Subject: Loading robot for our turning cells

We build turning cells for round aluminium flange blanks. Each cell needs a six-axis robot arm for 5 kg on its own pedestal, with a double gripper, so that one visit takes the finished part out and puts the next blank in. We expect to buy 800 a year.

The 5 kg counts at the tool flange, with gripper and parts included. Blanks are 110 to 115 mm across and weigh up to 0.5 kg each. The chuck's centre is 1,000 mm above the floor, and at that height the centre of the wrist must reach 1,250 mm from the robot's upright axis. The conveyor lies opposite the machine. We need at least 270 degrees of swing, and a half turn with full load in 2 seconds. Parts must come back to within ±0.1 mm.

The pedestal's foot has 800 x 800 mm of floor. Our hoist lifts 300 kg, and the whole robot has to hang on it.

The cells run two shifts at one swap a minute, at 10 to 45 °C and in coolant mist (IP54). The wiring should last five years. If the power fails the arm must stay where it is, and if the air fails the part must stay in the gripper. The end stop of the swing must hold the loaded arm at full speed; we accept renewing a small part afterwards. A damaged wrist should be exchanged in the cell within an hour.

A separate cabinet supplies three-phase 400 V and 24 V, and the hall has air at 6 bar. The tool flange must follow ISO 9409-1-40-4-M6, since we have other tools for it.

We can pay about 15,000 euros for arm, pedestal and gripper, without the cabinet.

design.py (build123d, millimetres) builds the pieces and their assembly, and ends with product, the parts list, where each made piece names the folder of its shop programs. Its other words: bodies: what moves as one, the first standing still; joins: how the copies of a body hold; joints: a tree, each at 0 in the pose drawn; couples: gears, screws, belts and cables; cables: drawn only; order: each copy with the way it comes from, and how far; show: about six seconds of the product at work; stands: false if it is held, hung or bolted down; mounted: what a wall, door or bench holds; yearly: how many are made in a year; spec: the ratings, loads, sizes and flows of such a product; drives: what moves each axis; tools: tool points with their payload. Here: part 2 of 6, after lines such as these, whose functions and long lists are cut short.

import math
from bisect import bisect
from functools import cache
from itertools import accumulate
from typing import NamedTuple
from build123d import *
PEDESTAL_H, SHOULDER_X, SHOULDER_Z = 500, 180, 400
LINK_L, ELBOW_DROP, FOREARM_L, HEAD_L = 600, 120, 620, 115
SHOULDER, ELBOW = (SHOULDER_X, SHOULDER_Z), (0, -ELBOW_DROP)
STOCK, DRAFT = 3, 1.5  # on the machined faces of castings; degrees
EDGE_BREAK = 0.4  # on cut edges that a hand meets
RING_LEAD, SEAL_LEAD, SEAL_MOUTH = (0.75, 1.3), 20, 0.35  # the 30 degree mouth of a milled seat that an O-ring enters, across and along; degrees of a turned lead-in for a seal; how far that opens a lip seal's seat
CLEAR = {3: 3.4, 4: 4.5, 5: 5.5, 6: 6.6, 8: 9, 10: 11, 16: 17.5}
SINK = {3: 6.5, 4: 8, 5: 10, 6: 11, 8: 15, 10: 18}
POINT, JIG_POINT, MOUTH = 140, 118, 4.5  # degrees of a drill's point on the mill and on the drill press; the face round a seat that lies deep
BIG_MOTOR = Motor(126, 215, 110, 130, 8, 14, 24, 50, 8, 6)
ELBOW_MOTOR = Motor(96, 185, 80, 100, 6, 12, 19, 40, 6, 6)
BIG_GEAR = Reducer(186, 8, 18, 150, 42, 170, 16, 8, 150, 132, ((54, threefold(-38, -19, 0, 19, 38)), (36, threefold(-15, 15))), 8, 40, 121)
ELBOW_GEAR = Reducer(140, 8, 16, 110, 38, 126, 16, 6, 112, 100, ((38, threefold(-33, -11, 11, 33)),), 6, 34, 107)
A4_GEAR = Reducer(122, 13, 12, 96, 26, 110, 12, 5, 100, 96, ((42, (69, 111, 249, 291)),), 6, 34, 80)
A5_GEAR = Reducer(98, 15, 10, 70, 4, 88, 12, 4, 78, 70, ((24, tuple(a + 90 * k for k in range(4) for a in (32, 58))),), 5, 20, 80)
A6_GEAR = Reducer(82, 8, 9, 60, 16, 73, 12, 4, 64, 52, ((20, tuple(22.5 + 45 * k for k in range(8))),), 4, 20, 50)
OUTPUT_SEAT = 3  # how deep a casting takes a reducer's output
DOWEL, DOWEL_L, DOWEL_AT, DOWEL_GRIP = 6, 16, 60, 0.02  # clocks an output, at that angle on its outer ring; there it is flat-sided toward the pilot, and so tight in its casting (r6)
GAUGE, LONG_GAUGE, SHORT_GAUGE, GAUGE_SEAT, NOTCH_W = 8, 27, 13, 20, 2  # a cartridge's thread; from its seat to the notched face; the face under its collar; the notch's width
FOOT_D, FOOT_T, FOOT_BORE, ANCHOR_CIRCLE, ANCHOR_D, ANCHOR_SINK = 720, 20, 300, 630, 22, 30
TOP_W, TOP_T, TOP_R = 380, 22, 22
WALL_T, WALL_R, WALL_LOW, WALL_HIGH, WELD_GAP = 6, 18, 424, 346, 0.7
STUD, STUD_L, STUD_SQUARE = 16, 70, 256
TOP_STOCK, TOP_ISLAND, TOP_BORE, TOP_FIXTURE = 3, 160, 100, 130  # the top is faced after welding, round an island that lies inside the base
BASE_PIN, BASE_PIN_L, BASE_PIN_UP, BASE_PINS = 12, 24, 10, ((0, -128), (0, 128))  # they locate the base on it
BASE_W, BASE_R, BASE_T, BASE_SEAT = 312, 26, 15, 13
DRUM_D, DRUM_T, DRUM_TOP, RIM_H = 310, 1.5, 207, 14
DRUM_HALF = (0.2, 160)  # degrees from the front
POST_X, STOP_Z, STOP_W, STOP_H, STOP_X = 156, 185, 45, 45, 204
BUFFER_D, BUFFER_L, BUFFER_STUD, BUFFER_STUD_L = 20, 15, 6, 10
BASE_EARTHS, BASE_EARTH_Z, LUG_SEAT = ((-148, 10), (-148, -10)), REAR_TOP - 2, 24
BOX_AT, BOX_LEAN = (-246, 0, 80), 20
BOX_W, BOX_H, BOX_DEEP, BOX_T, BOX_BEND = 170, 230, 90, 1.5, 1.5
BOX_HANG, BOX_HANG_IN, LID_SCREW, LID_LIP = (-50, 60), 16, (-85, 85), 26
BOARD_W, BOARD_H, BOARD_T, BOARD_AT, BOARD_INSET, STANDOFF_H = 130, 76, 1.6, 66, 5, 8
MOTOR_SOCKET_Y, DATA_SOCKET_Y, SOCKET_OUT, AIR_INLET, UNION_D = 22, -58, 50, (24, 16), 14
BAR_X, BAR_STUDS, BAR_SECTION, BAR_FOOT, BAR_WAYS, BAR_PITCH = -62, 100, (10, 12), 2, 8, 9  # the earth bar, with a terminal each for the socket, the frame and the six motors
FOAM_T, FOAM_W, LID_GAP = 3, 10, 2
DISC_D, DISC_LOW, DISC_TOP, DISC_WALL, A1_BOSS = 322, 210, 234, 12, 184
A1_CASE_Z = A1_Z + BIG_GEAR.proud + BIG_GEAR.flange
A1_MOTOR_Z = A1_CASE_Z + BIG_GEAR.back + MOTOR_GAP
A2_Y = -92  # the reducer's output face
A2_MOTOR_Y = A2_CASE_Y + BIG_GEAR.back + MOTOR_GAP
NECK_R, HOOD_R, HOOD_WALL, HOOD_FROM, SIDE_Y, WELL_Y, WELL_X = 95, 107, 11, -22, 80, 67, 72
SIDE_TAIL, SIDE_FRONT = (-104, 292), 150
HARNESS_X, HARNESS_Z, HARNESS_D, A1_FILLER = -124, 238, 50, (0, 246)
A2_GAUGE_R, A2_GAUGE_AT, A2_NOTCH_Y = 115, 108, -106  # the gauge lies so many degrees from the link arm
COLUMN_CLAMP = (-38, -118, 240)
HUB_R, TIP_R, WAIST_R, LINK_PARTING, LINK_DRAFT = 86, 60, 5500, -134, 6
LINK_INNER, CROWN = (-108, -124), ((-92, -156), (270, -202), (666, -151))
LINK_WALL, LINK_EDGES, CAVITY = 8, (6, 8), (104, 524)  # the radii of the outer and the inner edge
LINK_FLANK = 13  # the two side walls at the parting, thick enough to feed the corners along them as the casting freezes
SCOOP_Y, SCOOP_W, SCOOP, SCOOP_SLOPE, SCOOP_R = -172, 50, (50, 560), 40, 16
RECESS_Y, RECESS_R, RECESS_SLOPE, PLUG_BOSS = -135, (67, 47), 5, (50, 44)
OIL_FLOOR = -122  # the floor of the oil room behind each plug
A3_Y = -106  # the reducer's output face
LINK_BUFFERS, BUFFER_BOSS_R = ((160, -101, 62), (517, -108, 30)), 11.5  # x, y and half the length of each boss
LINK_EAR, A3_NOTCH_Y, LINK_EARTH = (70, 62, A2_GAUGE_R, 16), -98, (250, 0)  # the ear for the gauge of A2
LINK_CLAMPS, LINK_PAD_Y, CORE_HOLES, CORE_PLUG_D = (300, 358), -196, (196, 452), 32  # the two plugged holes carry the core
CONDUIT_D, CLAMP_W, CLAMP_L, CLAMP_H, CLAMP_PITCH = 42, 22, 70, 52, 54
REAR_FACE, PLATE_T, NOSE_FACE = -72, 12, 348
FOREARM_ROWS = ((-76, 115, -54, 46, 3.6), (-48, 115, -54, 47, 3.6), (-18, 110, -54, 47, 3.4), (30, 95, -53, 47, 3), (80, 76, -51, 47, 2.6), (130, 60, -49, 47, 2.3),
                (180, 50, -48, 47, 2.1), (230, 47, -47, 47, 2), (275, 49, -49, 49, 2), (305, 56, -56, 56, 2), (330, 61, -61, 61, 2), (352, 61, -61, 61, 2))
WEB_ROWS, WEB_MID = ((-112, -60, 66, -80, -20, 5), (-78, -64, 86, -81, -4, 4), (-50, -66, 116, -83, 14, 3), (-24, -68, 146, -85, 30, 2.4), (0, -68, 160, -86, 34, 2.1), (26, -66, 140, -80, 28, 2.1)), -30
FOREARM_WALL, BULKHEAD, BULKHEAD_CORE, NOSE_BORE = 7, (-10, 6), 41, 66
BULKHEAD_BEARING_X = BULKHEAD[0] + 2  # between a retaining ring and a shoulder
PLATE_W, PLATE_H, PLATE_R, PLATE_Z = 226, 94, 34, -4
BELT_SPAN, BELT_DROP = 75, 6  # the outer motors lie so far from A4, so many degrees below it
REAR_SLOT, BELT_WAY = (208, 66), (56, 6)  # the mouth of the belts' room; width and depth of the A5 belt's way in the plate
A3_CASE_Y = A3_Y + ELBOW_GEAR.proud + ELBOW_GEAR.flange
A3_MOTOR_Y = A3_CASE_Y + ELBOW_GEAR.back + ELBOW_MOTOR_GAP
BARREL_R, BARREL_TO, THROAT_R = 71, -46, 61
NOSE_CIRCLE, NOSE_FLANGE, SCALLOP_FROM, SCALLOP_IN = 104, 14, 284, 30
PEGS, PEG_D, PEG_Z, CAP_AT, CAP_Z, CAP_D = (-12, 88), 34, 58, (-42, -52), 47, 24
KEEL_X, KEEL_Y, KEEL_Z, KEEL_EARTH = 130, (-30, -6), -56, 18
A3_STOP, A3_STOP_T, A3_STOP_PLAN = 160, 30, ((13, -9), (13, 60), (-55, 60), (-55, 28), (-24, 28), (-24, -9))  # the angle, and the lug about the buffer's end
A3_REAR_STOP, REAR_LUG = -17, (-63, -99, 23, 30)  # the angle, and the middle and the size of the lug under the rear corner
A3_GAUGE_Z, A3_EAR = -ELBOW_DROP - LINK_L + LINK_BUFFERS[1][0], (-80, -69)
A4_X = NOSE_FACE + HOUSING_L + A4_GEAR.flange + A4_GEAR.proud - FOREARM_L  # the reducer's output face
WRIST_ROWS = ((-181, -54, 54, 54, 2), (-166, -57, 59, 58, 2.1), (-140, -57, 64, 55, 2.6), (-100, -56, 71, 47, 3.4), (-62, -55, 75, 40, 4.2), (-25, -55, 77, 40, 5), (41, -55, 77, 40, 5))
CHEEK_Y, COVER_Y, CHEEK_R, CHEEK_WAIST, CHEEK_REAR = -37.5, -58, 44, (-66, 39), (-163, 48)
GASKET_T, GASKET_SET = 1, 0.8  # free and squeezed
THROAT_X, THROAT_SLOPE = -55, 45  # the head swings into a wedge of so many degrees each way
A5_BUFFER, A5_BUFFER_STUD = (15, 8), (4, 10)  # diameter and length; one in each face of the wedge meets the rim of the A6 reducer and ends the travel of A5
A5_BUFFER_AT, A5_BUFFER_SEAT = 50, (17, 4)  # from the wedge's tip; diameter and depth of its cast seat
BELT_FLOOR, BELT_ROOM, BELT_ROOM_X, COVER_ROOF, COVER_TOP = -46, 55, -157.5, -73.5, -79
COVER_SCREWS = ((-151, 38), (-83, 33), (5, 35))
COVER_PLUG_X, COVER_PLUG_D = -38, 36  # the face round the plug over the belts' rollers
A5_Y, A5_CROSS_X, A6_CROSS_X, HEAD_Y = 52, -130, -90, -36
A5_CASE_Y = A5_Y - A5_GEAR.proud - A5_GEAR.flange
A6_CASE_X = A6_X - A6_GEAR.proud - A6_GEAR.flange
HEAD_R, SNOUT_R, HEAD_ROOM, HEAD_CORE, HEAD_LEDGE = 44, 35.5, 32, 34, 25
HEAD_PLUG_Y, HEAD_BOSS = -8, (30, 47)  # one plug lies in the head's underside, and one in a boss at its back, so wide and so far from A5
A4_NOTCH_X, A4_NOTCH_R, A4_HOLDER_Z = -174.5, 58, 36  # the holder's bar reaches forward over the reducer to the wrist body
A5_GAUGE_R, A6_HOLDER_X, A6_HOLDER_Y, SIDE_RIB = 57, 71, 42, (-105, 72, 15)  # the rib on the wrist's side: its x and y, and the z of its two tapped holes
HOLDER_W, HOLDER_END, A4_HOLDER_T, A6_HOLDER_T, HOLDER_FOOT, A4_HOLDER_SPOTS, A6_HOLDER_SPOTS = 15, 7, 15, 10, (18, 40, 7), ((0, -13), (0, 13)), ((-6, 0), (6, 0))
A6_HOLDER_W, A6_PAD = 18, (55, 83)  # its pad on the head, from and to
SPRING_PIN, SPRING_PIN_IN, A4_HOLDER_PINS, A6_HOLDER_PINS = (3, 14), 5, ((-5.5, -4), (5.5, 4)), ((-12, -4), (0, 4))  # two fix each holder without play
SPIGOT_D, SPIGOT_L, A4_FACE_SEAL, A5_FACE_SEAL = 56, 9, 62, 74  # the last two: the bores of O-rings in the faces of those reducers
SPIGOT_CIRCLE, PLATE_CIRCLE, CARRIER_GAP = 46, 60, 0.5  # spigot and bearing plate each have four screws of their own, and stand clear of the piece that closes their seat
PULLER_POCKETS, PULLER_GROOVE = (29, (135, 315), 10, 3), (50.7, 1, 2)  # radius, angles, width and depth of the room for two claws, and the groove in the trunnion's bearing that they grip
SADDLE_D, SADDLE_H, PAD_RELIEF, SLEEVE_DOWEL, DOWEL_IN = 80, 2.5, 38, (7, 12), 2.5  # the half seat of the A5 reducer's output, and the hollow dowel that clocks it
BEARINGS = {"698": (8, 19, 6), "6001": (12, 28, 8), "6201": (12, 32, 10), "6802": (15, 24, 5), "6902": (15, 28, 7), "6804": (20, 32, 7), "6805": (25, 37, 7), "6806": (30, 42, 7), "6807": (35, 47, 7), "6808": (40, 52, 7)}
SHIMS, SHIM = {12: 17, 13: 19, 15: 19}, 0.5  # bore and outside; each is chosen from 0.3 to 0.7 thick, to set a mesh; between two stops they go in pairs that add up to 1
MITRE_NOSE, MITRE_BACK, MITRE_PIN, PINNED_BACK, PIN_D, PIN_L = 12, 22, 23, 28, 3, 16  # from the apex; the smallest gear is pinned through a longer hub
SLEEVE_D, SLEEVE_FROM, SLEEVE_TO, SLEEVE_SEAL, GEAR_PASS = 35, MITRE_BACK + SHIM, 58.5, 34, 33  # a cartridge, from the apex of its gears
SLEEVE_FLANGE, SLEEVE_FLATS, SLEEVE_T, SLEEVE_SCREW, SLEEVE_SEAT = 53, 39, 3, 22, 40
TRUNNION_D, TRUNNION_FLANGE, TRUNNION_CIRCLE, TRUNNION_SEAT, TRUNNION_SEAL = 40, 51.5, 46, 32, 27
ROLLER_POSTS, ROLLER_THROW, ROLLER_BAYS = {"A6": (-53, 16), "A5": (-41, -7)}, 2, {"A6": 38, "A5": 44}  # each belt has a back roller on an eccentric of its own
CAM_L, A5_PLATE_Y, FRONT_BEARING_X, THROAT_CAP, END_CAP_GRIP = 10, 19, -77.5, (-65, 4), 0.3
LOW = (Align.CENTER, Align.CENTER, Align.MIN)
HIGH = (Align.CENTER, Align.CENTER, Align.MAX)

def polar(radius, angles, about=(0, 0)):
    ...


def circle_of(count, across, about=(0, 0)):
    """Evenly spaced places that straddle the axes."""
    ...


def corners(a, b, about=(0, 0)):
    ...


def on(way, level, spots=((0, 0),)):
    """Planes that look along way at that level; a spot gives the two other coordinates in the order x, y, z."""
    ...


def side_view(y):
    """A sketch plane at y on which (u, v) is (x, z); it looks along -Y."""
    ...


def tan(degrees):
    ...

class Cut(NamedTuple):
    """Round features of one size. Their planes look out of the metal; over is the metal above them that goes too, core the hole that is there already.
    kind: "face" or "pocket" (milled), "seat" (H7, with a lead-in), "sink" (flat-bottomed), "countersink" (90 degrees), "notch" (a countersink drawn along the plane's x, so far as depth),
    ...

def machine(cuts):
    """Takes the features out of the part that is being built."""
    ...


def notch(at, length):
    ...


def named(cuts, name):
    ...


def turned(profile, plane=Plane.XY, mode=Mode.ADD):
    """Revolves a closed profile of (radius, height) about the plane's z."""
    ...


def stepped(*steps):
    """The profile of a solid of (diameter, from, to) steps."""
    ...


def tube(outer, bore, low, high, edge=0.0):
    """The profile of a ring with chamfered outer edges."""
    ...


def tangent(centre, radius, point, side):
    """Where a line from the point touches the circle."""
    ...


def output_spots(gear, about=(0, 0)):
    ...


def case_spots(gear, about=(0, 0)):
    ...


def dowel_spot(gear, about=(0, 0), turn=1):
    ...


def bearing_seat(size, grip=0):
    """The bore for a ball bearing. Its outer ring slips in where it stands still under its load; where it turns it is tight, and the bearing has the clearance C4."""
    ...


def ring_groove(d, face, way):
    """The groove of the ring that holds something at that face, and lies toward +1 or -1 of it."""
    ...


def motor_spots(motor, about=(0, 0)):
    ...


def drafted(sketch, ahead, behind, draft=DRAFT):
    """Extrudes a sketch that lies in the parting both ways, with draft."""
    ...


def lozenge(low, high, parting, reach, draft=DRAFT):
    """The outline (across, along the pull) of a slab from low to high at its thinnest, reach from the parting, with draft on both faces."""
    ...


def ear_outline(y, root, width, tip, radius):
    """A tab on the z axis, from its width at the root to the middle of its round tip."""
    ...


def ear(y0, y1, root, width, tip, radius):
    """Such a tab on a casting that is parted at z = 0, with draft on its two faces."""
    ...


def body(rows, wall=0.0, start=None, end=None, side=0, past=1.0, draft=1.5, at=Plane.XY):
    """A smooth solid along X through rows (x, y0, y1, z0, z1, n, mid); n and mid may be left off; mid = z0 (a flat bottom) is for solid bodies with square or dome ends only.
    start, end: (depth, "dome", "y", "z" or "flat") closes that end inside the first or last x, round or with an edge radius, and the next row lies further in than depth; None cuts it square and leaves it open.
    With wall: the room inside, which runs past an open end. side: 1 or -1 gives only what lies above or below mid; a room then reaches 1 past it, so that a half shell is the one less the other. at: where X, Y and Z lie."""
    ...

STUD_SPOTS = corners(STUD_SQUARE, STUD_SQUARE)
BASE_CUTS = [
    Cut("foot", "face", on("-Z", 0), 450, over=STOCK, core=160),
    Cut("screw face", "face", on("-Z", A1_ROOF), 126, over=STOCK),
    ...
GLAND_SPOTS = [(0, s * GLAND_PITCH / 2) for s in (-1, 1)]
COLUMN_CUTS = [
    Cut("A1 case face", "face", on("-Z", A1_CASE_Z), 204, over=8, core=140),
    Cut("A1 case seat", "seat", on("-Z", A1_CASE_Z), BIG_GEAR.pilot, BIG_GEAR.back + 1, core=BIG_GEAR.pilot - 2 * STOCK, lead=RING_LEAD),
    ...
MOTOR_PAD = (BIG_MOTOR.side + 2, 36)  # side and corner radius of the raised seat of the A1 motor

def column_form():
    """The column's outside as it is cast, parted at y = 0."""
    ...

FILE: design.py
@cache
def column_cores():
    """The rooms that cores form: round the A1 motor, under the disc, and in the shoulder."""
    seat, pilot = BIG_GEAR.pilot - 2 * STOCK, BIG_MOTOR.pilot - 2 * STOCK
    with BuildPart() as well:
        with BuildSketch(Plane.XY.offset(A1_MOTOR_Z - 2)), Locations((WELL_X - 110, 0)):
            RectangleRounded(220, 2 * WELL_Y, 18)
        extrude(amount=SHOULDER_Z + HOOD_R - A1_MOTOR_Z)
        with BuildSketch(Plane.XY.offset(HARNESS_Z)), Locations((-WELL_X - 44, 0)):
            RectangleRounded(80, 2 * WELL_Y - 2, 16)
        extrude(amount=40)
        with BuildSketch(side_view(WELL_Y - 8)) as pocket:  # lightens the neck under the shoulder
            with Locations((WELL_X - 20, A1_MOTOR_Z - 2)):
                Rectangle(SIDE_FRONT - WELL_X - 4, SHOULDER_Z - A1_MOTOR_Z, align=Align.MIN)
            with Locations(SHOULDER):
                Circle(HOOD_R - 3, mode=Mode.SUBTRACT)
            fillet(pocket.vertices().group_by(Axis.X)[-1], 8)
        extrude(amount=2 * (WELL_Y - 8))
        with BuildSketch(Plane.XY.offset(A1_MOTOR_Z + STOCK)):  # the motor's seat stands all round its O-ring
            RectangleRounded(MOTOR_PAD[0], MOTOR_PAD[0], MOTOR_PAD[1])
        extrude(amount=-2 * STOCK, mode=Mode.SUBTRACT)
    with BuildPart() as under:
        turned([(0, A1_CASE_Z - 30), (seat / 2, A1_CASE_Z - 30), (seat / 2, A1_MOTOR_Z - 36), (pilot / 2, A1_MOTOR_Z - 24), (pilot / 2, A1_MOTOR_Z + STOCK + 1), (0, A1_MOTOR_Z + STOCK + 1)])
        skirt, roof = DISC_D / 2 - DISC_WALL, DISC_TOP - DISC_WALL
        turned([(A1_BOSS / 2, A1_CASE_Z - 30), (skirt, A1_CASE_Z - 30), (skirt, roof - 5), (skirt - 5, roof), (A1_BOSS / 2 + 8, roof), (A1_BOSS / 2, roof - 8)])
    with BuildPart() as shoulder:
        turned([(0, -SIDE_Y - 40), (seat / 2, -SIDE_Y - 40), (seat / 2, A2_MOTOR_Y - 36), (pilot / 2, A2_MOTOR_Y - 24), (pilot / 2, SIDE_Y + 30), (0, SIDE_Y + 30)], on("+Y", 0, [SHOULDER])[0])
    return well.part, under.part, shoulder.part


@cache
def make_column():
    with BuildPart() as column:
        add(column_form())
        add(list(column_cores()), mode=Mode.SUBTRACT)
        with BuildSketch(Plane.XY.offset(A1_MOTOR_Z)):
            RectangleRounded(MOTOR_PAD[0] + 2, MOTOR_PAD[0] + 2, MOTOR_PAD[1])
        extrude(amount=STOCK + 1, mode=Mode.SUBTRACT)
        with Locations(COLUMN_CLAMP):
            Box(2 * CLAMP_W, CLAMP_L + 1, 10, align=LOW, mode=Mode.SUBTRACT)
        machine(COLUMN_CUTS)
    return column.part


# ---------------------------------------------------------------- link arm
LINK_ENDS = (("A2", BIG_GEAR, (0, 0), A2_Y), ("A3", ELBOW_GEAR, (LINK_L, 0), A3_Y))
SCREW_SEAT, EAR_T = 3, (4, 22)  # the spot faces in the two recesses; the ear, outward and inward from the parting
A2_GAUGE = on("-Y", A2_NOTCH_Y - LONG_GAUGE, polar(A2_GAUGE_R, [A2_GAUGE_AT]))
LINK_CUTS = [cut for axis, gear, at, y in LINK_ENDS for cut in (
    Cut(f"{axis} face", "face", on("+Y", y + OUTPUT_SEAT, [at]), gear.output + 24, over=STOCK),
    Cut(f"{axis} output seat", "seat", on("+Y", y + OUTPUT_SEAT, [at]), gear.output, OUTPUT_SEAT),
    Cut(f"{axis} dowel", "ream", on("+Y", y, dowel_spot(gear, at)), DOWEL, DOWEL_L / 2),
    Cut(f"{axis} output screws", "drill", on("+Y", y, output_spots(gear, at)), CLEAR[gear.tap], y - RECESS_Y + 1),
    Cut(f"{axis} spot faces", "sink", on("-Y", RECESS_Y + SCREW_SEAT, output_spots(gear, at)), SINK[gear.tap], over=SCREW_SEAT + 4),
    Cut(f"{axis} plug face", "sink", on("-Y", RECESS_Y - 1, [at]), 16, over=4),
    Cut(f"{axis} oil plug", "tap", on("-Y", RECESS_Y - 1, [at]), 10, OIL_FLOOR - RECESS_Y + 5),
)] + [
    Cut("notch face", "face", on("+Y", A3_NOTCH_Y, [(LINK_BUFFERS[1][0], 0)]), 2 * LINK_BUFFERS[1][2] + 6, over=STOCK),
    notch(on("+Y", A3_NOTCH_Y, [(LINK_BUFFERS[1][0], 0)]), 16),
    Cut("gauge face", "sink", A2_GAUGE, GAUGE_SEAT, over=6),
    Cut("gauge", "tap", A2_GAUGE, GAUGE, EAR_T[1] + 2, point=JIG_POINT),
    Cut("earth face", "sink", on("-Y", SCOOP_Y + 1.5, [LINK_EARTH]), LUG_SEAT, over=2),
    Cut("earth screw", "tap", on("-Y", SCOOP_Y + 1.5, [LINK_EARTH]), 5, LINK_WALL + 1.5),
    Cut("clamp pad", "face", on("-Y", LINK_PAD_Y, [(x, 0) for x in LINK_CLAMPS]), 78, over=8),
    Cut("clamp screws", "tap", on("-Y", LINK_PAD_Y, [(x, s * CLAMP_PITCH / 2) for x in LINK_CLAMPS for s in (-1, 1)]), 5, 12),
    Cut("core plugs", "seat", on("-Y", SCOOP_Y, [(x, 0) for x in CORE_HOLES]), CORE_PLUG_D, 6, core=CORE_PLUG_D - 4),
    Cut("buffers", "tap", [on(way, s * half, [(x, y)])[0] for x, y, half in LINK_BUFFERS for way, s in (("+Z", 1), ("-Z", -1))], BUFFER_STUD, BUFFER_STUD_L + 2, point=JIG_POINT),
]


def link_outline(y, inset=0):
    """Two round ends, joined by shallow hollow arcs."""
    near, far = WAIST_R + HUB_R, WAIST_R + TIP_R
    x = (near**2 - far**2 + LINK_L**2) / (2 * LINK_L)
    centre = Vector(x, math.sqrt(near**2 - x**2))
    a, b = centre.normalized() * (HUB_R - inset), Vector(LINK_L, 0) + (centre - (LINK_L, 0)).normalized() * (TIP_R - inset)
    with BuildSketch(side_view(y)) as outline:
        with BuildLine():
            RadiusArc(a, b, -WAIST_R - inset)
            mirror(about=Plane.XZ)
            ThreePointArc(a, (inset - HUB_R, 0), (a.X, -a.Y))
            ThreePointArc(b, (LINK_L + TIP_R - inset, 0), (b.X, -b.Y))
        make_face()
    return outline.sketch


def link_inner(x):
    """The y of the flat inner face, which leans away toward the elbow."""
    return LINK_INNER[0] + (LINK_INNER[1] - LINK_INNER[0]) * x / LINK_L


@cache
def link_form():
    """The link arm's outside as it is cast."""
    with BuildPart() as form:
        drafted(link_outline(LINK_PARTING), 80, 40, LINK_DRAFT)
        with BuildSketch():
            with BuildLine():
                ThreePointArc(*CROWN)
                Polyline(CROWN[2], *((x, link_inner(x)) for x in (CROWN[2][0], CROWN[0][0])), CROWN[0])
            make_face()
        extrude(amount=2 * HUB_R, both=True, mode=Mode.INTERSECT)
        for side, radius in zip((-1, 1), LINK_EDGES):
            fillet(form.faces().sort_by(Axis.Y)[0 if side < 0 else -1].edges(), radius)
        drafted(ear_outline(LINK_PARTING, *LINK_EAR).rotate(Axis.Y, 90 - A2_GAUGE_AT), *EAR_T, 3)
        with BuildPart(mode=Mode.SUBTRACT) as scoop:
            with BuildSketch(side_view(SCOOP_Y)), Locations((sum(SCOOP) / 2, 0)):
                SlotOverall(SCOOP[1] - SCOOP[0], SCOOP_W)
            extrude(amount=34, taper=-SCOOP_SLOPE)
            fillet(scoop.faces().sort_by(Axis.Y)[-1].edges(), SCOOP_R)
        with BuildSketch(side_view(SCOOP_Y + 2)), Locations((sum(LINK_CLAMPS) / 2, 0)):
            RectangleRounded(LINK_CLAMPS[1] - LINK_CLAMPS[0] + CLAMP_W + 8, CLAMP_L + 4, 8)
        extrude(amount=SCOOP_Y + 2 - LINK_PAD_Y + STOCK, taper=5)
        for (_, gear, at, y), recess, boss in zip(LINK_ENDS, RECESS_R, PLUG_BOSS):
            hub, face = gear.output / 2 + 5, y + OUTPUT_SEAT + STOCK
            turned([(0, LINK_PARTING), (hub + 2, LINK_PARTING), (hub, face), (0, face)], on("+Y", 0, [at])[0])
            turned([(0, OIL_FLOOR), (boss / 2 - 8, OIL_FLOOR), (boss / 2 - 4, OIL_FLOOR + 4), (boss / 2, face + 1), (0, face + 1)], on("+Y", 0, [at])[0], Mode.SUBTRACT)
            turned([(0, RECESS_Y - 4), (boss / 2 - 1, RECESS_Y - 4), (boss / 2, RECESS_Y), (recess - 3, RECESS_Y), (recess, RECESS_Y - 3), (recess + 77 * tan(RECESS_SLOPE), RECESS_Y - 80), (0, RECESS_Y - 80)], on("+Y", 0, [at])[0], Mode.SUBTRACT)
        for x, y, half in LINK_BUFFERS:
            with BuildPart() as boss:
                with BuildSketch():
                    with BuildLine():
                        a, b = polar(BUFFER_BOSS_R, (12, 168), (x, y))
                        ThreePointArc(a, (x, y + BUFFER_BOSS_R), b)
                        Polyline(b, (x - 20, link_inner(x) - 9), (x + 20, link_inner(x) - 9), a)
                    make_face()
                extrude(amount=half, both=True)
                fillet(boss.edges().filter_by(lambda e: abs(e.center().Z) > 1 and e.center().Y > link_inner(x) - 8), 2)
    return form.part


@cache
def link_core():
    """The room inside, with the two necks that carry its core through the floor of the scoop."""
    with BuildPart() as core:
        extrude(link_outline(LINK_INNER[0], LINK_FLANK), 80)
        with BuildSketch():
            Polygon(*((x, SCOOP_Y + LINK_WALL) for x in CAVITY), *((x, link_inner(x) - LINK_WALL) for x in CAVITY[::-1]), align=None)
        extrude(amount=2 * HUB_R, both=True, mode=Mode.INTERSECT)
        fillet(core.edges(), 6)
        for plane in on("-Y", SCOOP_Y, [(x, 0) for x in CORE_HOLES]):
            turned(stepped((CORE_PLUG_D - 4, -LINK_WALL - 2, 0)), plane)
    return core.part


@cache
def make_link_arm():
    with BuildPart() as link:
        add(link_form())
        add(link_core(), mode=Mode.SUBTRACT)
        machine(LINK_CUTS)
    return link.part


# ---------------------------------------------------------------- forearm
BELT_ANGLES = (180 + BELT_DROP, -BELT_DROP)
WRIST_MOTORS = dict(zip(("A4", "A5"), polar(BELT_SPAN, BELT_ANGLES)), A6=(0, 0))  # (y, z) of each
PLATE_SPOTS = [(s * y, z) for y, z in ((50, 35), (36, -44)) for s in (-1, 1)]
PLATE_DOWELS = [(s * 70, 35) for s in (-1, 1)]
NOSE_SPOTS, BREATHERS = circle_of(4, NOSE_CIRCLE), polar(27.5, (0, 180))
NOSE_DOWEL = polar(NOSE_CIRCLE / 2, [270])  # it clocks the wrist
ELBOW_STOP, REAR_STOP = (Pos(0, 0, -ELBOW_DROP) * Rot(0, -angle, 0) * Pos(LINK_BUFFERS[1][0] - LINK_L, LINK_BUFFERS[1][1], side * (LINK_BUFFERS[1][2] + BUFFER_L)) * Rot(0, 90 - 90 * side, 0)
                         for angle, side in ((A3_STOP, -1), (A3_REAR_STOP, 1)))

FOREARM_CUTS = [
    Cut("rear face", "face", on("-X", REAR_FACE, [(0, PLATE_Z)]), 250, over=STOCK + 1),
    Cut("shaft bearing", "seat", on("-X", BULKHEAD[0]), bearing_seat("6807"), BULKHEAD_BEARING_X + BEARINGS["6807"][2] - BULKHEAD[0], over=STOCK, core=BULKHEAD_CORE),
    Cut("breathers", "drill", on("-X", BULKHEAD[0] - STOCK, BREATHERS), CLEAR[4], BULKHEAD[1] - BULKHEAD[0] + STOCK + 1),
    Cut("plate screws", "tap", on("-X", REAR_FACE, PLATE_SPOTS), 5, 11),
    Cut("plate dowels", "ream", on("-X", REAR_FACE, PLATE_DOWELS), DOWEL, DOWEL_L / 2),
    Cut("nose face", "face", on("+X", NOSE_FACE), 130, over=STOCK + 1, core=50),
    Cut("nose seat", "seat", on("+X", NOSE_FACE), NOSE_BORE + 6, 6, core=NOSE_BORE),
    Cut("nose screws", "drill", on("+X", NOSE_FACE, NOSE_SPOTS), CLEAR[6], NOSE_FLANGE + 1),
    Cut("nose dowel", "ream", on("+X", NOSE_FACE, NOSE_DOWEL), DOWEL, DOWEL_L / 2),
    Cut("A3 case face", "face", on("-Y", A3_CASE_Y, [ELBOW]), 2 * BARREL_R + 4, over=8, core=100),
    Cut("A3 case seat", "seat", on("-Y", A3_CASE_Y, [ELBOW]), ELBOW_GEAR.pilot, ELBOW_GEAR.back + 1, core=ELBOW_GEAR.pilot - 2 * STOCK, lead=RING_LEAD),
    Cut("A3 case screws", "tap", on("-Y", A3_CASE_Y, case_spots(ELBOW_GEAR, ELBOW)), 6, 16),
    Cut("gauge", "tap", on("-Y", A3_EAR[0] - 1, [(0, A3_GAUGE_Z)]), GAUGE, 16),
    Cut("gauge face", "sink", on("+Y", A3_NOTCH_Y + LONG_GAUGE, [(0, A3_GAUGE_Z)]), GAUGE_SEAT, over=STOCK),
    Cut("A3 motor face", "face", on("+Y", A3_MOTOR_Y, [ELBOW]), 130, over=8, core=70),
    Cut("A3 motor seat", "seat", on("+Y", A3_MOTOR_Y, [ELBOW]), ELBOW_MOTOR.pilot, 22, core=ELBOW_MOTOR.pilot - 2 * STOCK, lead=RING_LEAD),
    Cut("A3 motor screws", "tap", on("+Y", A3_MOTOR_Y, motor_spots(ELBOW_MOTOR, ELBOW)), 6, 15),
    Cut("peg faces", "face", on("+Z", PEG_Z, [(x, 0) for x in PEGS]), PEG_D + 6, over=2 * STOCK),
    Cut("tray screws", "tap", on("+Z", PEG_Z, [(x, s * 9) for x in PEGS for s in (-1, 1)]), 5, 11),
    Cut("cap face", "face", on("+Z", CAP_Z, [CAP_AT]), 40, over=STOCK + 1),
    Cut("cap hole", "seat", on("+Z", CAP_Z, [CAP_AT]), CAP_D, 24),
    Cut("keel face", "face", on("-Z", KEEL_Z, [(KEEL_X, y) for y in (*KEEL_Y, KEEL_EARTH)]), 38, over=STOCK + 1),
    Cut("earth screw", "tap", on("-Z", KEEL_Z, [(KEEL_X, KEEL_EARTH)]), 5, 10),
    Cut("keel screws", "tap", on("-Z", KEEL_Z, [(KEEL_X, y) for y in KEEL_Y]), 6, 17),
    Cut("drain face", "sink", on("-Z", -ELBOW_DROP - THROAT_R - 5, [(0, -26)]), 30, over=STOCK),
    Cut("drain", "tap", on("-Z", -ELBOW_DROP - THROAT_R - 5, [(0, -26)]), 10, 18),
]


def forearm_rows():
    return [(x, -half, half, low, high, n, 0) for x, half, low, high, n in FOREARM_ROWS]


def hanger(radius, rear, front, y0, y1, edge):
    """A round boss about the elbow that hangs from the forearm, between rear and front at the parting, with draft on its two faces."""
    a, b = tangent(ELBOW, radius, (rear, 0), 1), tangent(ELBOW, radius, (front, 0), -1)
    depth = ELBOW_DROP + radius
    with BuildPart() as boss:
        with BuildSketch(side_view(y1 + 10)):
            with BuildLine():
                ThreePointArc(a, (0, -depth), b)
                Polyline(b, (front, 0), (rear, 0), a)
            make_face()
        extrude(amount=y1 - y0 + 20)
        with BuildSketch(Plane.YZ):
            Polygon(*lozenge(y0, y1, 0, depth + 1, 1.1), align=None)
        extrude(amount=200, both=True, mode=Mode.INTERSECT)
        fillet(boss.edges().filter_by(lambda e: e.center().Z < -1 and abs(e.tangent_at(0).Y) < 0.5), edge)
    return boss.part


@cache
def forearm_form():
    """The forearm's outside as it is cast, parted at z = 0."""
    with BuildPart() as form:
        add(body(forearm_rows()))
        with BuildSketch(Plane.XZ):
            Polygon(*lozenge(REAR_FACE - 2.5, NOSE_FACE + 2.5, 0, 64, 1.2), align=None)
        extrude(amount=PLATE_W, both=True, mode=Mode.INTERSECT)
        add(body([(*row, WEB_MID) for row in WEB_ROWS], end=(18, "dome"), draft=0, at=Plane((0, 0, 0), x_dir=(0, 0, 1), z_dir=(0, 1, 0))))
        add(hanger(BARREL_R, -BARREL_R - 3.5, BARREL_R + 3, A3_CASE_Y - STOCK, BARREL_TO, 2.5))
        add(hanger(THROAT_R, -THROAT_R - 4, THROAT_R + 26, BARREL_TO - 6, A3_MOTOR_Y + STOCK, 2.5))
        for (x, y), d, z0, z1 in (*(((x, 0), PEG_D, 30, PEG_Z + STOCK) for x in PEGS), (CAP_AT, 36, 30, CAP_Z + STOCK), ((0, -26), 26, -ELBOW_DROP, -ELBOW_DROP - THROAT_R - 5 - STOCK)):
            turned([(0, z0), (d / 2 + 2, z0), (d / 2, z1), (0, z1)], Plane.XY.shift_origin((x, y, 0)))
        with BuildSketch(Plane.XY.offset(KEEL_Z - STOCK)), Locations((KEEL_X, (KEEL_Y[0] + KEEL_EARTH) / 2)):
            SlotCenterToCenter(KEEL_EARTH - KEEL_Y[0], 24, 90)
        extrude(amount=30, taper=-4)
        add(ear(*A3_EAR, 16 - ELBOW_DROP - BARREL_R, 44, A3_GAUGE_Z, 12))
        with BuildPart():  # the rear stop of A3
            with BuildSketch(), Locations(REAR_LUG[:2]):
                RectangleRounded(*REAR_LUG[2:], 4)
            extrude(amount=-ELBOW_DROP / 2, taper=1.1)
            split(bisect_by=Plane(REAR_STOP))
        with BuildPart() as lug:  # its front stop
            with BuildSketch(Plane(ELBOW_STOP)) as plan:
                Polygon(*A3_STOP_PLAN, align=None)
                fillet(plan.vertices(), 6)
            extrude(amount=A3_STOP_T)
            fillet(lug.faces().sort_by(Axis((0, 0, 0), Plane(ELBOW_STOP).z_dir))[-1].edges(), 4)
    return form.part


@cache
def forearm_cores():
    """The room of the belts and shafts, and that of the elbow's input gear."""
    rows = forearm_rows()
    with BuildPart() as room:
        add(body([(REAR_FACE + 17, *rows[0][1:]), *rows[2:8], (SCALLOP_FROM - 10, -44, 44, -44, 44, 2, 0)], FOREARM_WALL, past=0))
        with Locations((sum(BULKHEAD) / 2 - STOCK / 2, 0, 0)):
            Box(BULKHEAD[1] - BULKHEAD[0] + STOCK, 300, 200, mode=Mode.SUBTRACT)
        turned(stepped((BULKHEAD_CORE, BULKHEAD[0] - STOCK - 1, BULKHEAD[1] + 1), (NOSE_BORE, BULKHEAD[1] + 1, NOSE_FACE + STOCK + 1)), Plane.YZ)
        with BuildSketch(Plane.YZ.offset(REAR_FACE - STOCK - 1)), Locations((0, PLATE_Z)):
            SlotOverall(*REAR_SLOT)
        extrude(amount=24)
    seat, pilot = ELBOW_GEAR.pilot - 2 * STOCK, ELBOW_MOTOR.pilot - 2 * STOCK
    with BuildPart() as elbow:
        turned([(0, A3_CASE_Y - 10), (seat / 2, A3_CASE_Y - 10), (seat / 2, A3_MOTOR_Y - 30), (pilot / 2, A3_MOTOR_Y - 18), (pilot / 2, A3_MOTOR_Y + 10), (0, A3_MOTOR_Y + 10)], on("+Y", 0, [ELBOW])[0])
    return room.part, elbow.part


def scallop(side):
    """The two milled recesses on one side for the heads of the nose's screws, as seen along y."""
    with BuildSketch(side_view(side * SCALLOP_IN)) as recess, Locations(*(((SCALLOP_FROM + NOSE_FACE - NOSE_FLANGE) / 2, s * (SCALLOP_IN + 22)) for s in (-1, 1))):
        RectangleRounded(NOSE_FACE - NOSE_FLANGE - SCALLOP_FROM, 50, 4.5)
    return recess.sketch


@cache
def make_forearm():
    with BuildPart() as forearm:
        add(forearm_form())
        add(list(forearm_cores()), mode=Mode.SUBTRACT)
        for side in (-1, 1):
            extrude(scallop(side), 40, (0, side, 0), mode=Mode.SUBTRACT)
        machine(FOREARM_CUTS)
        turned(stepped(ring_groove(47, BULKHEAD_BEARING_X, -1)), Plane.YZ, Mode.SUBTRACT)
    return forearm.part


# ---------------------------------------------------------------- wrist body, cover and head
COVER_SPOTS = [(x, s * z) for x, z in COVER_SCREWS for s in (-1, 1)] + [(COVER_SCREWS[-1][1], 0)]
CROSS_SHAFTS = [(A5_CROSS_X, 0), (A6_CROSS_X, 0)]
SLEEVE_SPOTS, TRUNNION_SPOTS = [(0, s * SLEEVE_SCREW) for s in (-1, 1)], circle_of(6, TRUNNION_CIRCLE)
WRIST_SCREW_X, KIDNEY_Y, WRIST_PLUGS, WRIST_PLUG_Z, GEAR_ROOM = A4_X + 14, 69, (-128, 0), 49, 44  # the plugs lie midway between the grooves for the screws
SPIGOT_SPOTS, PLATE_SEAT_SPOTS = circle_of(4, SPIGOT_CIRCLE), circle_of(4, PLATE_CIRCLE)
A5_GAUGE = on("+Y", A6_HOLDER_Y + A6_HOLDER_T + SHORT_GAUGE, [(0, A5_GAUGE_R)])
FRONT_RING_X = FRONT_BEARING_X + BEARINGS["698"][2] + SHIM
A5_STOPS = [Plane(Pos(THROAT_X, 0, 0) * Rot(0, 90 - s * THROAT_SLOPE, 0) * Pos(-s * A5_BUFFER_AT, 0, -A5_BUFFER_SEAT[1])) for s in (1, -1)]
WRIST_CUTS = [
    Cut("rear face", "face", on("-X", A4_X), 124, over=STOCK + 2, core=30),
    Cut("spigot seat", "seat", on("-X", A4_X), SPIGOT_D, SPIGOT_L - OUTPUT_SEAT + CARRIER_GAP, core=38),
    Cut("output screws", "drill", on("-X", A4_X, output_spots(A4_GEAR)), CLEAR[6], WRIST_SCREW_X - A4_X + 1),
    Cut("screw grooves", "sink", on("+X", WRIST_SCREW_X, output_spots(A4_GEAR)), SINK[6], over=THROAT_X - WRIST_SCREW_X),
    Cut("shaft bearing", "seat", on("+X", THROAT_CAP[0]), bearing_seat("698"), THROAT_CAP[0] - FRONT_BEARING_X + SHIM, over=THROAT_X - THROAT_CAP[0] + 1),
    Cut("shaft way", "drill", on("+X", FRONT_BEARING_X - SHIM), 14, 4),
    Cut("cartridge flanges", "pocket", on("-Y", BELT_FLOOR, CROSS_SHAFTS), SLEEVE_FLANGE + 1, -BELT_FLOOR - SLEEVE_SEAT),
    Cut("cartridge seats", "seat", on("-Y", -SLEEVE_SEAT, CROSS_SHAFTS), SLEEVE_D, SLEEVE_SEAT - MITRE_BACK + 0.5, lead=RING_LEAD),
    Cut("gear ways", "pocket", on("-Y", 0.5 - MITRE_BACK, CROSS_SHAFTS), GEAR_PASS, MITRE_BACK - MITRE_NOSE + 3),
    Cut("cartridge screws", "tap", on("-Y", -SLEEVE_SEAT, [(x, z) for x, _ in CROSS_SHAFTS for _, z in SLEEVE_SPOTS]), 4, 8.5),
    Cut("trunnion bearing", "seat", on("-Y", BELT_FLOOR), bearing_seat("6808"), CHEEK_Y - BELT_FLOOR + 1),
    Cut("puller pockets", "pocket", on("-Y", COVER_Y, polar(*PULLER_POCKETS[:2])), PULLER_POCKETS[2], BELT_FLOOR - COVER_Y + PULLER_POCKETS[3]),
    Cut("roller bay", "pocket", on("-Y", COVER_Y, [ROLLER_POSTS["A6"]]), ROLLER_BAYS["A6"], BELT_FLOOR - COVER_Y),
    Cut("roller screws", "tap", on("-Y", BELT_FLOOR, ROLLER_POSTS.values()), 4, CHEEK_Y - BELT_FLOOR + 2.5),
    Cut("cover screws", "tap", on("-Y", COVER_Y, COVER_SPOTS), 5, 11),
    Cut("A5 output screws", "drill", on("+Y", KIDNEY_Y, output_spots(A5_GEAR)[1:]), CLEAR[5], KIDNEY_Y - A5_Y + 1),
    Cut("notch face", "face", on("+Y", A4_NOTCH_R, [(A4_NOTCH_X, 0)]), 20, over=STOCK + 1),
    notch(on("+Y", A4_NOTCH_R, [(A4_NOTCH_X, 0)]), 8),
    Cut("gauge face", "face", A5_GAUGE, GAUGE_SEAT + 8, over=STOCK + 1),
    Cut("gauge", "tap", A5_GAUGE, GAUGE, SHORT_GAUGE + 1),
    Cut("side screws", "tap", on("+Y", SIDE_RIB[1], [(SIDE_RIB[0], s * SIDE_RIB[2]) for s in (-1, 1)]), 5, 10, over=1),
    Cut("buffers", "tap", A5_STOPS, A5_BUFFER_STUD[0], A5_BUFFER_STUD[1] + 0.5, point=JIG_POINT),
    Cut("A5 dowel", "ream", on("+Y", KIDNEY_Y, output_spots(A5_GEAR)[:1]), SLEEVE_DOWEL[0], KIDNEY_Y - A5_Y + 1),
    *(cut for way, s in (("+Z", 1), ("-Z", -1)) for cut in (
        Cut("plug face", "sink", on(way, s * WRIST_PLUG_Z, [WRIST_PLUGS]), 16, over=6),
        Cut("oil plug", "tap", on(way, s * WRIST_PLUG_Z, [WRIST_PLUGS]), 10, WRIST_PLUG_Z - GEAR_ROOM / 2 - 2))),
]


def cheek_outline(y, inset=0):
    """The outline of the cover, and of the cheek that it closes."""
    (rear, wide), (x, waist), r = CHEEK_REAR, CHEEK_WAIST, CHEEK_R - inset
    touch = tangent((0, 0), r, (x, waist - inset), -1)
    with BuildSketch(side_view(y)) as outline:
        with BuildLine():
            Polyline(touch, (x, waist - inset), (rear + inset, wide - inset), (rear + inset - wide * tan(DRAFT), 0), (rear + inset, inset - wide), (x, inset - waist), (touch[0], -touch[1]))
            ThreePointArc(touch, (r, 0), (touch[0], -touch[1]))
        make_face()
        fillet(outline.vertices().group_by(Axis.X)[2], 200 + inset)
        fillet(outline.vertices().group_by(Axis.X)[1], 14 - inset)
    return outline.sketch


def belt_room(y):
    with BuildSketch(side_view(y)) as room, Locations(((BELT_ROOM_X + BELT_ROOM / 2) / 2, 0)):
        SlotOverall(BELT_ROOM / 2 - BELT_ROOM_X, BELT_ROOM)
    return room.sketch


def kidney_slots():
    """Middle, length and angle of a pocket for each pair of screws in the other cheek."""
    spots = output_spots(A5_GEAR)
    return [(((a[0] + b[0]) / 2, (a[1] + b[1]) / 2), math.dist(a, b), math.degrees(math.atan2(b[1] - a[1], b[0] - a[0]))) for a, b in zip(spots[::2], spots[1::2])]


def kidneys():
    with BuildSketch(side_view(KIDNEY_Y)) as pockets:
        for middle, length, angle in kidney_slots():
            with Locations(middle):
                SlotCenterToCenter(length, 12, angle)
    return pockets.sketch


@cache
def wrist_form():
    """The wrist body's outside as it is cast, parted at z = 0, with the fork still closed."""
    with BuildPart() as form:
        add(body([(x, y0, y1, -half, half, n, 0) for x, y0, y1, half, n in WRIST_ROWS], end=(CHEEK_R - 4, "y")))
        with BuildSketch(Plane.XZ):
            Polygon(*lozenge(A4_X - 2.5, 2 * CHEEK_R, 0, 64, 1.2), align=None)
        extrude(amount=PLATE_W, both=True, mode=Mode.INTERSECT)
        add(ear(A5_Y, A5_GAUGE[0].origin.Y + STOCK - 1, 24, 34, A5_GAUGE_R, 11))
        with BuildSketch(mode=Mode.PRIVATE) as pad, Locations((A4_NOTCH_X + 2, A4_NOTCH_R - 4)):  # for the notch of A4
            RectangleRounded(14, 8 + 2 * STOCK, 2)
        drafted(pad.sketch, 6, 6, 3)
        with BuildSketch(mode=Mode.PRIVATE) as rib, Locations((SIDE_RIB[0], SIDE_RIB[1] - 6)):
            RectangleRounded(14, 13, 3)
        drafted(rib.sketch, SIDE_RIB[2] + 6, SIDE_RIB[2] + 6, 2)
        with BuildPart():  # the cheek under the cover
            extrude(cheek_outline(-30), -COVER_Y - 30 + 8)
            with BuildSketch(Plane.YZ):
                Polygon(*lozenge(COVER_Y - STOCK + 1, -32, 0, CHEEK_REAR[1]), align=None)
            extrude(amount=200, both=True, mode=Mode.INTERSECT)
    return form.part


@cache
def wrist_cores():
    """The gap of the fork, with the buffers' seats, a pad for the reducer's output and a saddle round its rear half, and the room of the bevel gears."""
    reach = 70
    back = THROAT_X - reach * tan(THROAT_SLOPE)
    with BuildPart() as fork:
        with BuildSketch(side_view(A5_Y + 2)):
            Polygon((reach, -reach), (reach, reach), (back, reach), (THROAT_X, 0), (back, -reach), align=None)
        extrude(amount=A5_Y + 2 - CHEEK_Y)
        with BuildSketch(*A5_STOPS):
            Circle(A5_BUFFER_SEAT[0] / 2)
        extrude(amount=A5_BUFFER_SEAT[1] + 1, taper=-2 * DRAFT)
        with BuildSketch(side_view(A5_Y + 2)):
            Circle(SADDLE_D / 2)
            with Locations((-4, 0)):
                Rectangle(SADDLE_D, SADDLE_D, align=(Align.MIN, Align.CENTER), mode=Mode.SUBTRACT)
            Circle(A5_GEAR.output / 2 - 1.5)
            Circle(PAD_RELIEF / 2, mode=Mode.SUBTRACT)
        extrude(amount=2 + SADDLE_H, mode=Mode.SUBTRACT)
    with BuildPart() as room:
        turned([(0, A4_X - STOCK - 1), (GEAR_ROOM / 2, A4_X - STOCK - 1), (GEAR_ROOM / 2, -112), (18.5, -102), (18.5, -85), (14, FRONT_BEARING_X - 3.5), (0, FRONT_BEARING_X - 3.5)], Plane.YZ)
    return fork.part, room.part


@cache
def make_wrist_body():
    with BuildPart() as wrist:
        add(wrist_form())
        add(list(wrist_cores()), mode=Mode.SUBTRACT)
        turned(stepped((A5_GEAR.output, A5_Y - SADDLE_H - 1, A5_Y)), on("+Y", 0)[0], Mode.SUBTRACT)
        turned(stepped(ring_groove(19, FRONT_RING_X, 1)), Plane.YZ, Mode.SUBTRACT)
        split(bisect_by=side_view(COVER_Y), keep=Keep.BOTTOM)
        extrude(belt_room(BELT_FLOOR), 20, mode=Mode.SUBTRACT)
        extrude(kidneys(), -12, mode=Mode.SUBTRACT)
        machine(WRIST_CUTS)
    return wrist.part


COVER_FACE = COVER_Y - GASKET_SET
COVER_SCREW_Y = COVER_FACE - 7
COVER_CUTS = [
    Cut("screws", "drill", on("+Y", COVER_FACE, COVER_SPOTS), CLEAR[5], 20),
    Cut("screw seats", "sink", on("-Y", COVER_SCREW_Y, COVER_SPOTS), SINK[5] + 1, over=16),
    Cut("plug face", "pocket", on("-Y", COVER_TOP + 1.5, [(COVER_PLUG_X, 0)]), COVER_PLUG_D, over=3),
    Cut("plug", "seat", on("-Y", COVER_TOP + 1.5, [(COVER_PLUG_X, 0)]), CORE_PLUG_D, COVER_ROOF - COVER_TOP + 1),
]


@cache
def cover_form():
    """A crowned lid, still without the trough for the belts, parted at its rim."""
    with BuildPart() as form:
        extrude(cheek_outline(COVER_FACE + STOCK), 30, taper=3)
        with BuildSketch(Plane.YZ):
            with BuildLine():
                wide = CHEEK_REAR[1] + 2
                ThreePointArc((COVER_FACE - 6, -wide), (COVER_TOP - 1, 0), (COVER_FACE - 6, wide))
                Polyline((COVER_FACE - 6, wide), (0, wide), (0, -wide), (COVER_FACE - 6, -wide))
            make_face()
        extrude(amount=200, both=True, mode=Mode.INTERSECT)
        fillet(form.edges().filter_by(lambda e: max(e.position_at(0).Y, e.position_at(1).Y) < COVER_FACE), 5)
    return form.part


@cache
def cover_core():
    with BuildPart() as trough:
        extrude(belt_room(COVER_FACE + STOCK), COVER_FACE + STOCK - COVER_ROOF, taper=14)
        fillet(trough.faces().sort_by(Axis.Y)[0].edges(), 2)
        with BuildPart() as bay:
            with BuildSketch(side_view(COVER_FACE + STOCK)), Locations(ROLLER_POSTS["A5"]):
                Circle(ROLLER_BAYS["A5"] / 2)
            extrude(amount=COVER_FACE + STOCK - COVER_ROOF, taper=10)
            fillet(bay.faces().sort_by(Axis.Y)[0].edges(), 3)
    return trough.part


@cache
def make_wrist_cover():
    with BuildPart() as cover:
        add(cover_form())
        add(cover_core(), mode=Mode.SUBTRACT)
        split(bisect_by=side_view(COVER_FACE))
        machine(COVER_CUTS)
    return cover.part


HEAD_CUTS = [
    Cut("A5 case face", "face", on("+Y", A5_CASE_Y), A5_GEAR.across + 4, over=16, core=30),
    Cut("A5 case seat", "seat", on("+Y", A5_CASE_Y), A5_GEAR.pilot, A5_CASE_Y - A5_PLATE_Y, core=28),
    Cut("A5 case screws", "tap", on("+Y", A5_CASE_Y, case_spots(A5_GEAR)), 4, 8),
    Cut("plate screws", "tap", on("+Y", A5_PLATE_Y, PLATE_SEAT_SPOTS), 3, 7.5),
    Cut("holder face", "face", on("+Y", A6_HOLDER_Y, [(A6_HOLDER_X, 0)]), 39, over=STOCK),
    Cut("holder screws", "tap", on("+Y", A6_HOLDER_Y, [(A6_HOLDER_X + x, z) for x, z in A6_HOLDER_SPOTS]), 4, 7.6),
    Cut("holder pins", "drill", on("+Y", A6_HOLDER_Y, [(A6_HOLDER_X + x, -z) for x, z in A6_HOLDER_PINS]), SPRING_PIN[0], SPRING_PIN_IN + 0.3),
    Cut("trunnion face", "face", on("-Y", HEAD_Y), 2 * HEAD_R + 4, over=STOCK, core=20),
    Cut("trunnion flange", "pocket", on("-Y", HEAD_Y), TRUNNION_FLANGE + 1, -HEAD_Y - TRUNNION_SEAT, core=HEAD_CORE),
    Cut("trunnion seat", "seat", on("-Y", -TRUNNION_SEAT), TRUNNION_D, 14, core=HEAD_CORE, lead=RING_LEAD),
    Cut("trunnion screws", "tap", on("-Y", -TRUNNION_SEAT, TRUNNION_SPOTS), 3, 6),
    Cut("A6 case face", "face", on("+X", A6_CASE_X), A6_GEAR.across + 6, over=STOCK, core=40),
    Cut("A6 case seat", "seat", on("+X", A6_CASE_X), A6_GEAR.pilot, A6_GEAR.back + 1, core=A6_GEAR.pilot - 2 * STOCK, lead=RING_LEAD),
    Cut("cartridge flange", "pocket", on("+X", SLEEVE_TO - SLEEVE_T), SLEEVE_FLANGE + 1, over=A6_CASE_X - A6_GEAR.back - SLEEVE_TO + SLEEVE_T, core=28),
    Cut("cartridge seat", "seat", on("+X", SLEEVE_TO - SLEEVE_T), SLEEVE_D, SLEEVE_TO - SLEEVE_T - MITRE_BACK + 2, core=28),
    Cut("cartridge screws", "tap", on("+X", SLEEVE_TO - SLEEVE_T, SLEEVE_SPOTS), 4, 8.5),
    Cut("A6 case screws", "tap", on("+X", A6_CASE_X, case_spots(A6_GEAR)), 4, 8.5),
    Cut("boss face", "face", on("-X", -HEAD_BOSS[1], [(HEAD_PLUG_Y, 0)]), HEAD_BOSS[0] + 4, over=STOCK + 1),
    Cut("filler", "tap", on("-X", -HEAD_BOSS[1], [(HEAD_PLUG_Y, 0)]), 10, HEAD_BOSS[1] - HEAD_ROOM + 3),
    Cut("drain face", "sink", on("-Z", 2 - HEAD_R, [(0, HEAD_PLUG_Y)]), 16, over=4),
    Cut("drain", "tap", on("-Z", 2 - HEAD_R, [(0, HEAD_PLUG_Y)]), 10, HEAD_R - HEAD_ROOM + 1),
]


@cache
def head_form():
    """A barrel about A5 and a snout about A6, parted through both axes."""
    rim, collar = A5_GEAR.across / 2, A6_GEAR.across / 2
    with BuildPart() as form:
        turned([(0, HEAD_Y - 4), (HEAD_R - 8, HEAD_Y - 4), (HEAD_R - 2, HEAD_Y + 4), (HEAD_R, HEAD_Y + 14), (HEAD_R, 4), (rim, 13), (rim, A5_CASE_Y + STOCK), (0, A5_CASE_Y + STOCK)], on("+Y", 0)[0])
        with BuildSketch(Plane.YZ):
            Polygon(*lozenge(HEAD_Y - STOCK + 1.2, A5_CASE_Y + STOCK - 1.2, 0, rim + 1, 1.2), align=None)
        extrude(amount=2 * rim, both=True, mode=Mode.INTERSECT)
        with BuildSketch(mode=Mode.PRIVATE) as pad, Locations((sum(A6_PAD) / 2, A6_HOLDER_Y - 4)):  # for the gauge's holder
            RectangleRounded(A6_PAD[1] - A6_PAD[0], 8 + 2 * STOCK, 2)
        drafted(pad.sketch, A6_HOLDER_W / 2, A6_HOLDER_W / 2, 3)
        boss, top = HEAD_BOSS[0] / 2, HEAD_BOSS[1] + STOCK
        turned([(0, HEAD_ROOM), (boss + 2, HEAD_ROOM), (boss, top - 1), (0, top)], on("-X", 0, [(HEAD_PLUG_Y, 0)])[0])
        with BuildPart():  # the snout
            turned([(0, 8), (SNOUT_R - 10, 8), (SNOUT_R - 2.5, 26), (SNOUT_R, 52), (SNOUT_R, 62), (collar, 70), (collar, A6_CASE_X + STOCK), (0, A6_CASE_X + STOCK)], Plane.YZ)
            with BuildSketch(Plane.XZ):
                Polygon(*lozenge(0, A6_CASE_X + STOCK - 1.2, 0, collar + 1, 1.2), align=None)
            extrude(amount=2 * collar, both=True, mode=Mode.INTERSECT)
    return form.part


@cache
def head_core():
    seat = A6_GEAR.pilot / 2 - STOCK
    with BuildPart() as core:
        turned([(0, HEAD_Y - STOCK), (HEAD_CORE / 2, HEAD_Y - STOCK), (HEAD_CORE / 2, -21), (HEAD_ROOM - 5, -20), (HEAD_ROOM, -15), (HEAD_ROOM, 8), (HEAD_LEDGE, 13), (HEAD_LEDGE, A5_CASE_Y + STOCK), (0, A5_CASE_Y + STOCK)], on("+Y", 0)[0])
        turned([(0, 0), (14.5, 0), (14.5, SLEEVE_TO), (seat - 4, SLEEVE_TO), (seat, SLEEVE_TO + 7), (seat, A6_CASE_X + STOCK), (0, A6_CASE_X + STOCK)], Plane.YZ)
    return core.part


@cache
def make_head():
    with BuildPart() as head:
        add(head_form())
        add(head_core(), mode=Mode.SUBTRACT)
        machine(HEAD_CUTS)
    return head.part


# ---------------------------------------------------------------- pedestal
FOOT_CUTS = [
    Cut("anchors", "drill", on("+Z", FOOT_T, polar(ANCHOR_CIRCLE / 2, [a + 60 * k for k in range(6) for a in (20, 40)])), ANCHOR_D, FOOT_T + 1),
    Cut("jack screws", "tap", on("+Z", FOOT_T, polar(ANCHOR_CIRCLE / 2, range(0, 360, 60))), 12, FOOT_T + 4),
]

TOP_CUTS = [
    Cut("fixture holes", "drill", on("+Z", TOP_T + TOP_STOCK, circle_of(4, TOP_FIXTURE)), CLEAR[6], TOP_T + TOP_STOCK + 1, point=JIG_POINT),
    Cut("studs", "tap", on("+Z", TOP_T, STUD_SPOTS), STUD, TOP_T + 5),
    Cut("pins", "ream", on("+Z", TOP_T, BASE_PINS), BASE_PIN, BASE_PIN_L - BASE_PIN_UP),
]


@cache
def foot_blank():
    with BuildPart() as foot:
        turned(tube(FOOT_D, FOOT_BORE, 0, FOOT_T))
    return foot.part


@cache
def make_pedestal_foot():
    with BuildPart() as foot:
        add(foot_blank())
        chamfer(foot.edges().filter_by(GeomType.CIRCLE), EDGE_BREAK)
        machine(FOOT_CUTS)
        with Locations(*named(FOOT_CUTS, "anchors").at):
            Cone(0, ANCHOR_SINK / 2, ANCHOR_SINK / 2, align=HIGH, mode=Mode.SUBTRACT)
    return foot.part


@cache
def top_blank():
    with BuildPart() as top:
        with BuildSketch():
            RectangleRounded(TOP_W, TOP_W, TOP_R)
            Circle(TOP_BORE / 2, mode=Mode.SUBTRACT)
        extrude(amount=TOP_T + TOP_STOCK)
    return top.part


@cache
def make_pedestal_top():
    with BuildPart() as top:
        add(top_blank())
        turned(tube(2 * TOP_W, TOP_ISLAND, TOP_T, TOP_T + TOP_STOCK), mode=Mode.SUBTRACT)
        machine(TOP_CUTS)
    return top.part


@cache
def make_pedestal_wall():
    """One of two bent halves of the tapered box; their seams are welded and ground flush."""
    low, high = FOOT_T + WELD_GAP, PEDESTAL_H - TOP_T
    with BuildPart() as block:
        with BuildSketch(Plane.XZ) as front:
            Polygon(*((s * width / 2, z) for s, width, z in ((-1, WALL_LOW, low), (1, WALL_LOW, low), (1, WALL_HIGH, high), (-1, WALL_HIGH, high))), align=None)
        extrude(amount=WALL_LOW)
        extrude(front.sketch.rotate(Axis.Z, 90), WALL_LOW, both=True, mode=Mode.INTERSECT)
        fillet(block.edges().filter_by(lambda e: e.center().Y < -1 and abs(e.tangent_at(0).Z) > 0.5), WALL_R)
    skin = block.faces().filter_by(lambda f: f.center().Y < -1 and abs(f.normal_at().Z) < 0.5)
    with BuildPart() as wall:
        add(Solid.thicken(Shell(skin), -WALL_T))
    return wall.part


# ---------------------------------------------------------------- sheet metal
def strip(plane, path, thickness, radius):
    """The section of a sheet that is bent along a centre line, with that inside radius."""
    with BuildSketch(plane) as section_:
        with BuildLine():
            FilletPolyline(*path, radius=radius + thickness / 2)
        trace(line_width=thickness)
    return section_.sketch


def punch(planes, d, reach=10):
    with Locations(*planes):
        Cylinder(d / 2, reach, mode=Mode.SUBTRACT)


DRUM_NOTCH = (STOP_W + 4, DRUM_TOP - (STOP_Z - STOP_H / 2 - 2))


@cache
def make_left_drum():
    """One half of the harness loop's cover, with a notch for the stop block."""
    with BuildPart() as drum:
        with BuildSketch(Plane.XZ.rotated((0, 0, DRUM_HALF[0]))), Locations((DRUM_D / 2 - DRUM_T / 2, (BASE_T + DRUM_TOP) / 2)):
            Rectangle(DRUM_T, DRUM_TOP - BASE_T)
        revolve(axis=Axis.Z, revolution_arc=DRUM_HALF[1] - DRUM_HALF[0])
        with Locations((DRUM_D / 2, 0, DRUM_TOP)):
            Box(20, DRUM_NOTCH[0], DRUM_NOTCH[1], align=HIGH, mode=Mode.SUBTRACT)
        punch(named(BASE_CUTS, "drum screws").at, CLEAR[5])
    return drum.part


@cache
def make_right_drum():
    with BuildPart() as drum:
        mirror(make_left_drum(), Plane.XZ)
    return drum.part


BOX = Plane(BOX_AT, x_dir=(tan(BOX_LEAN), 0, 1), z_dir=(-1, 0, tan(BOX_LEAN))).location
CLINCH = {4: (5.4, 7.9), 5: (6.4, 8.7)}  # shank and body of a self-clinching nut
STANDOFF_D = 4.2


def box_sides(spots, level):
    return on("-Y", -level, spots) + on("+Y", level, spots)


HANG_SPOTS, LID_SPOTS = [(x, BOX_HANG_IN) for x in BOX_HANG], [(x, BOX_DEEP - 15) for x in LID_SCREW]
BOARD_SPOTS = [(u * (BOARD_H / 2 - BOARD_INSET), v * (BOARD_W / 2 - BOARD_INSET)) for u in (-1, 1) for v in (-1, 0, 1)]
BOX_EARTHS, BAR_TERMINALS = [(BAR_X, s * BAR_STUDS / 2) for s in (-1, 1)], [BAR_PITCH * (k - (BAR_WAYS - 1) / 2) for k in range(BAR_WAYS)]
RESOLVER_SOCKETS, BOARD_SUPPLY = {axis: (-25.5, 19 * (k - 2.5)) for k, axis in enumerate((1, 3, 4, 5, 6, 2))}, (27, -44)
SOCKET_PITCH, SOCKET_WINDOW, DATA_PITCH, DATA_HOLE = (103, 32), (86, 35), 34, 20  # a size 16 B industrial connector, and an M23 flange socket
SOCKET_SPOTS = corners(*SOCKET_PITCH, (MOTOR_SOCKET_Y, SOCKET_OUT)) + [(DATA_SOCKET_Y, SOCKET_OUT + s * DATA_PITCH / 2) for s in (-1, 1)]


@cache
def make_connector_box():
    """A tray whose back faces the base; its lower wall carries the two sockets and the air inlet. The sealant in its corners is left off"""
    t, zone = BOX_T, BOX_T + BOX_BEND
    with BuildPart() as box:
        for plane, across, along, gap in ((Plane.YZ, BOX_W, BOX_H, 0), (Plane.XZ, BOX_H, BOX_W, t + 0.3)):
            half = across / 2 - t / 2
            extrude(strip(plane, [(-half, BOX_DEEP), (-half, t / 2), (half, t / 2), (half, BOX_DEEP)], t, BOX_BEND), along / 2 - zone - 1, both=True)
            with BuildSketch(plane), Locations((-half, BOX_DEEP), (half, BOX_DEEP)):
                Rectangle(t, BOX_DEEP - zone - 2, align=(Align.CENTER, Align.MAX))
            extrude(amount=along / 2 - gap, both=True)
        punch(on("+Z", 0), HARNESS_D)
        punch(on("+Z", 0, [(BOARD_AT + x, y) for x, y in BOARD_SPOTS]), STANDOFF_D)
        punch(box_sides(HANG_SPOTS + LID_SPOTS, BOX_W / 2) + on("+Z", 0, GLAND_SPOTS), CLINCH[5][0])
        punch(on("+Z", 0, BOX_EARTHS), 5)
        punch(on("-X", -BOX_H / 2, [AIR_INLET]), UNION_D + 0.5)
        punch(on("-X", -BOX_H / 2, SOCKET_SPOTS), CLINCH[4][0])
        punch(on("-X", -BOX_H / 2, [(DATA_SOCKET_Y, SOCKET_OUT)]), DATA_HOLE)
        with BuildSketch(Plane.YZ.offset(-BOX_H / 2)), Locations((MOTOR_SOCKET_Y, SOCKET_OUT)):
            RectangleRounded(*SOCKET_WINDOW, 2)
        extrude(amount=2 * t, mode=Mode.SUBTRACT)
    return box.part


@cache
def make_box_lid():
    half, top = BOX_W / 2 + 0.1 + BOX_T / 2, BOX_DEEP + LID_GAP + BOX_T / 2
    with BuildPart() as lid:
        extrude(strip(Plane.YZ, [(-half, top - LID_LIP), (-half, top), (half, top), (half, top - LID_LIP)], BOX_T, BOX_BEND), BOX_H / 2, both=True)
        punch(box_sides(LID_SPOTS, BOX_W / 2), CLEAR[5])
    return lid.part
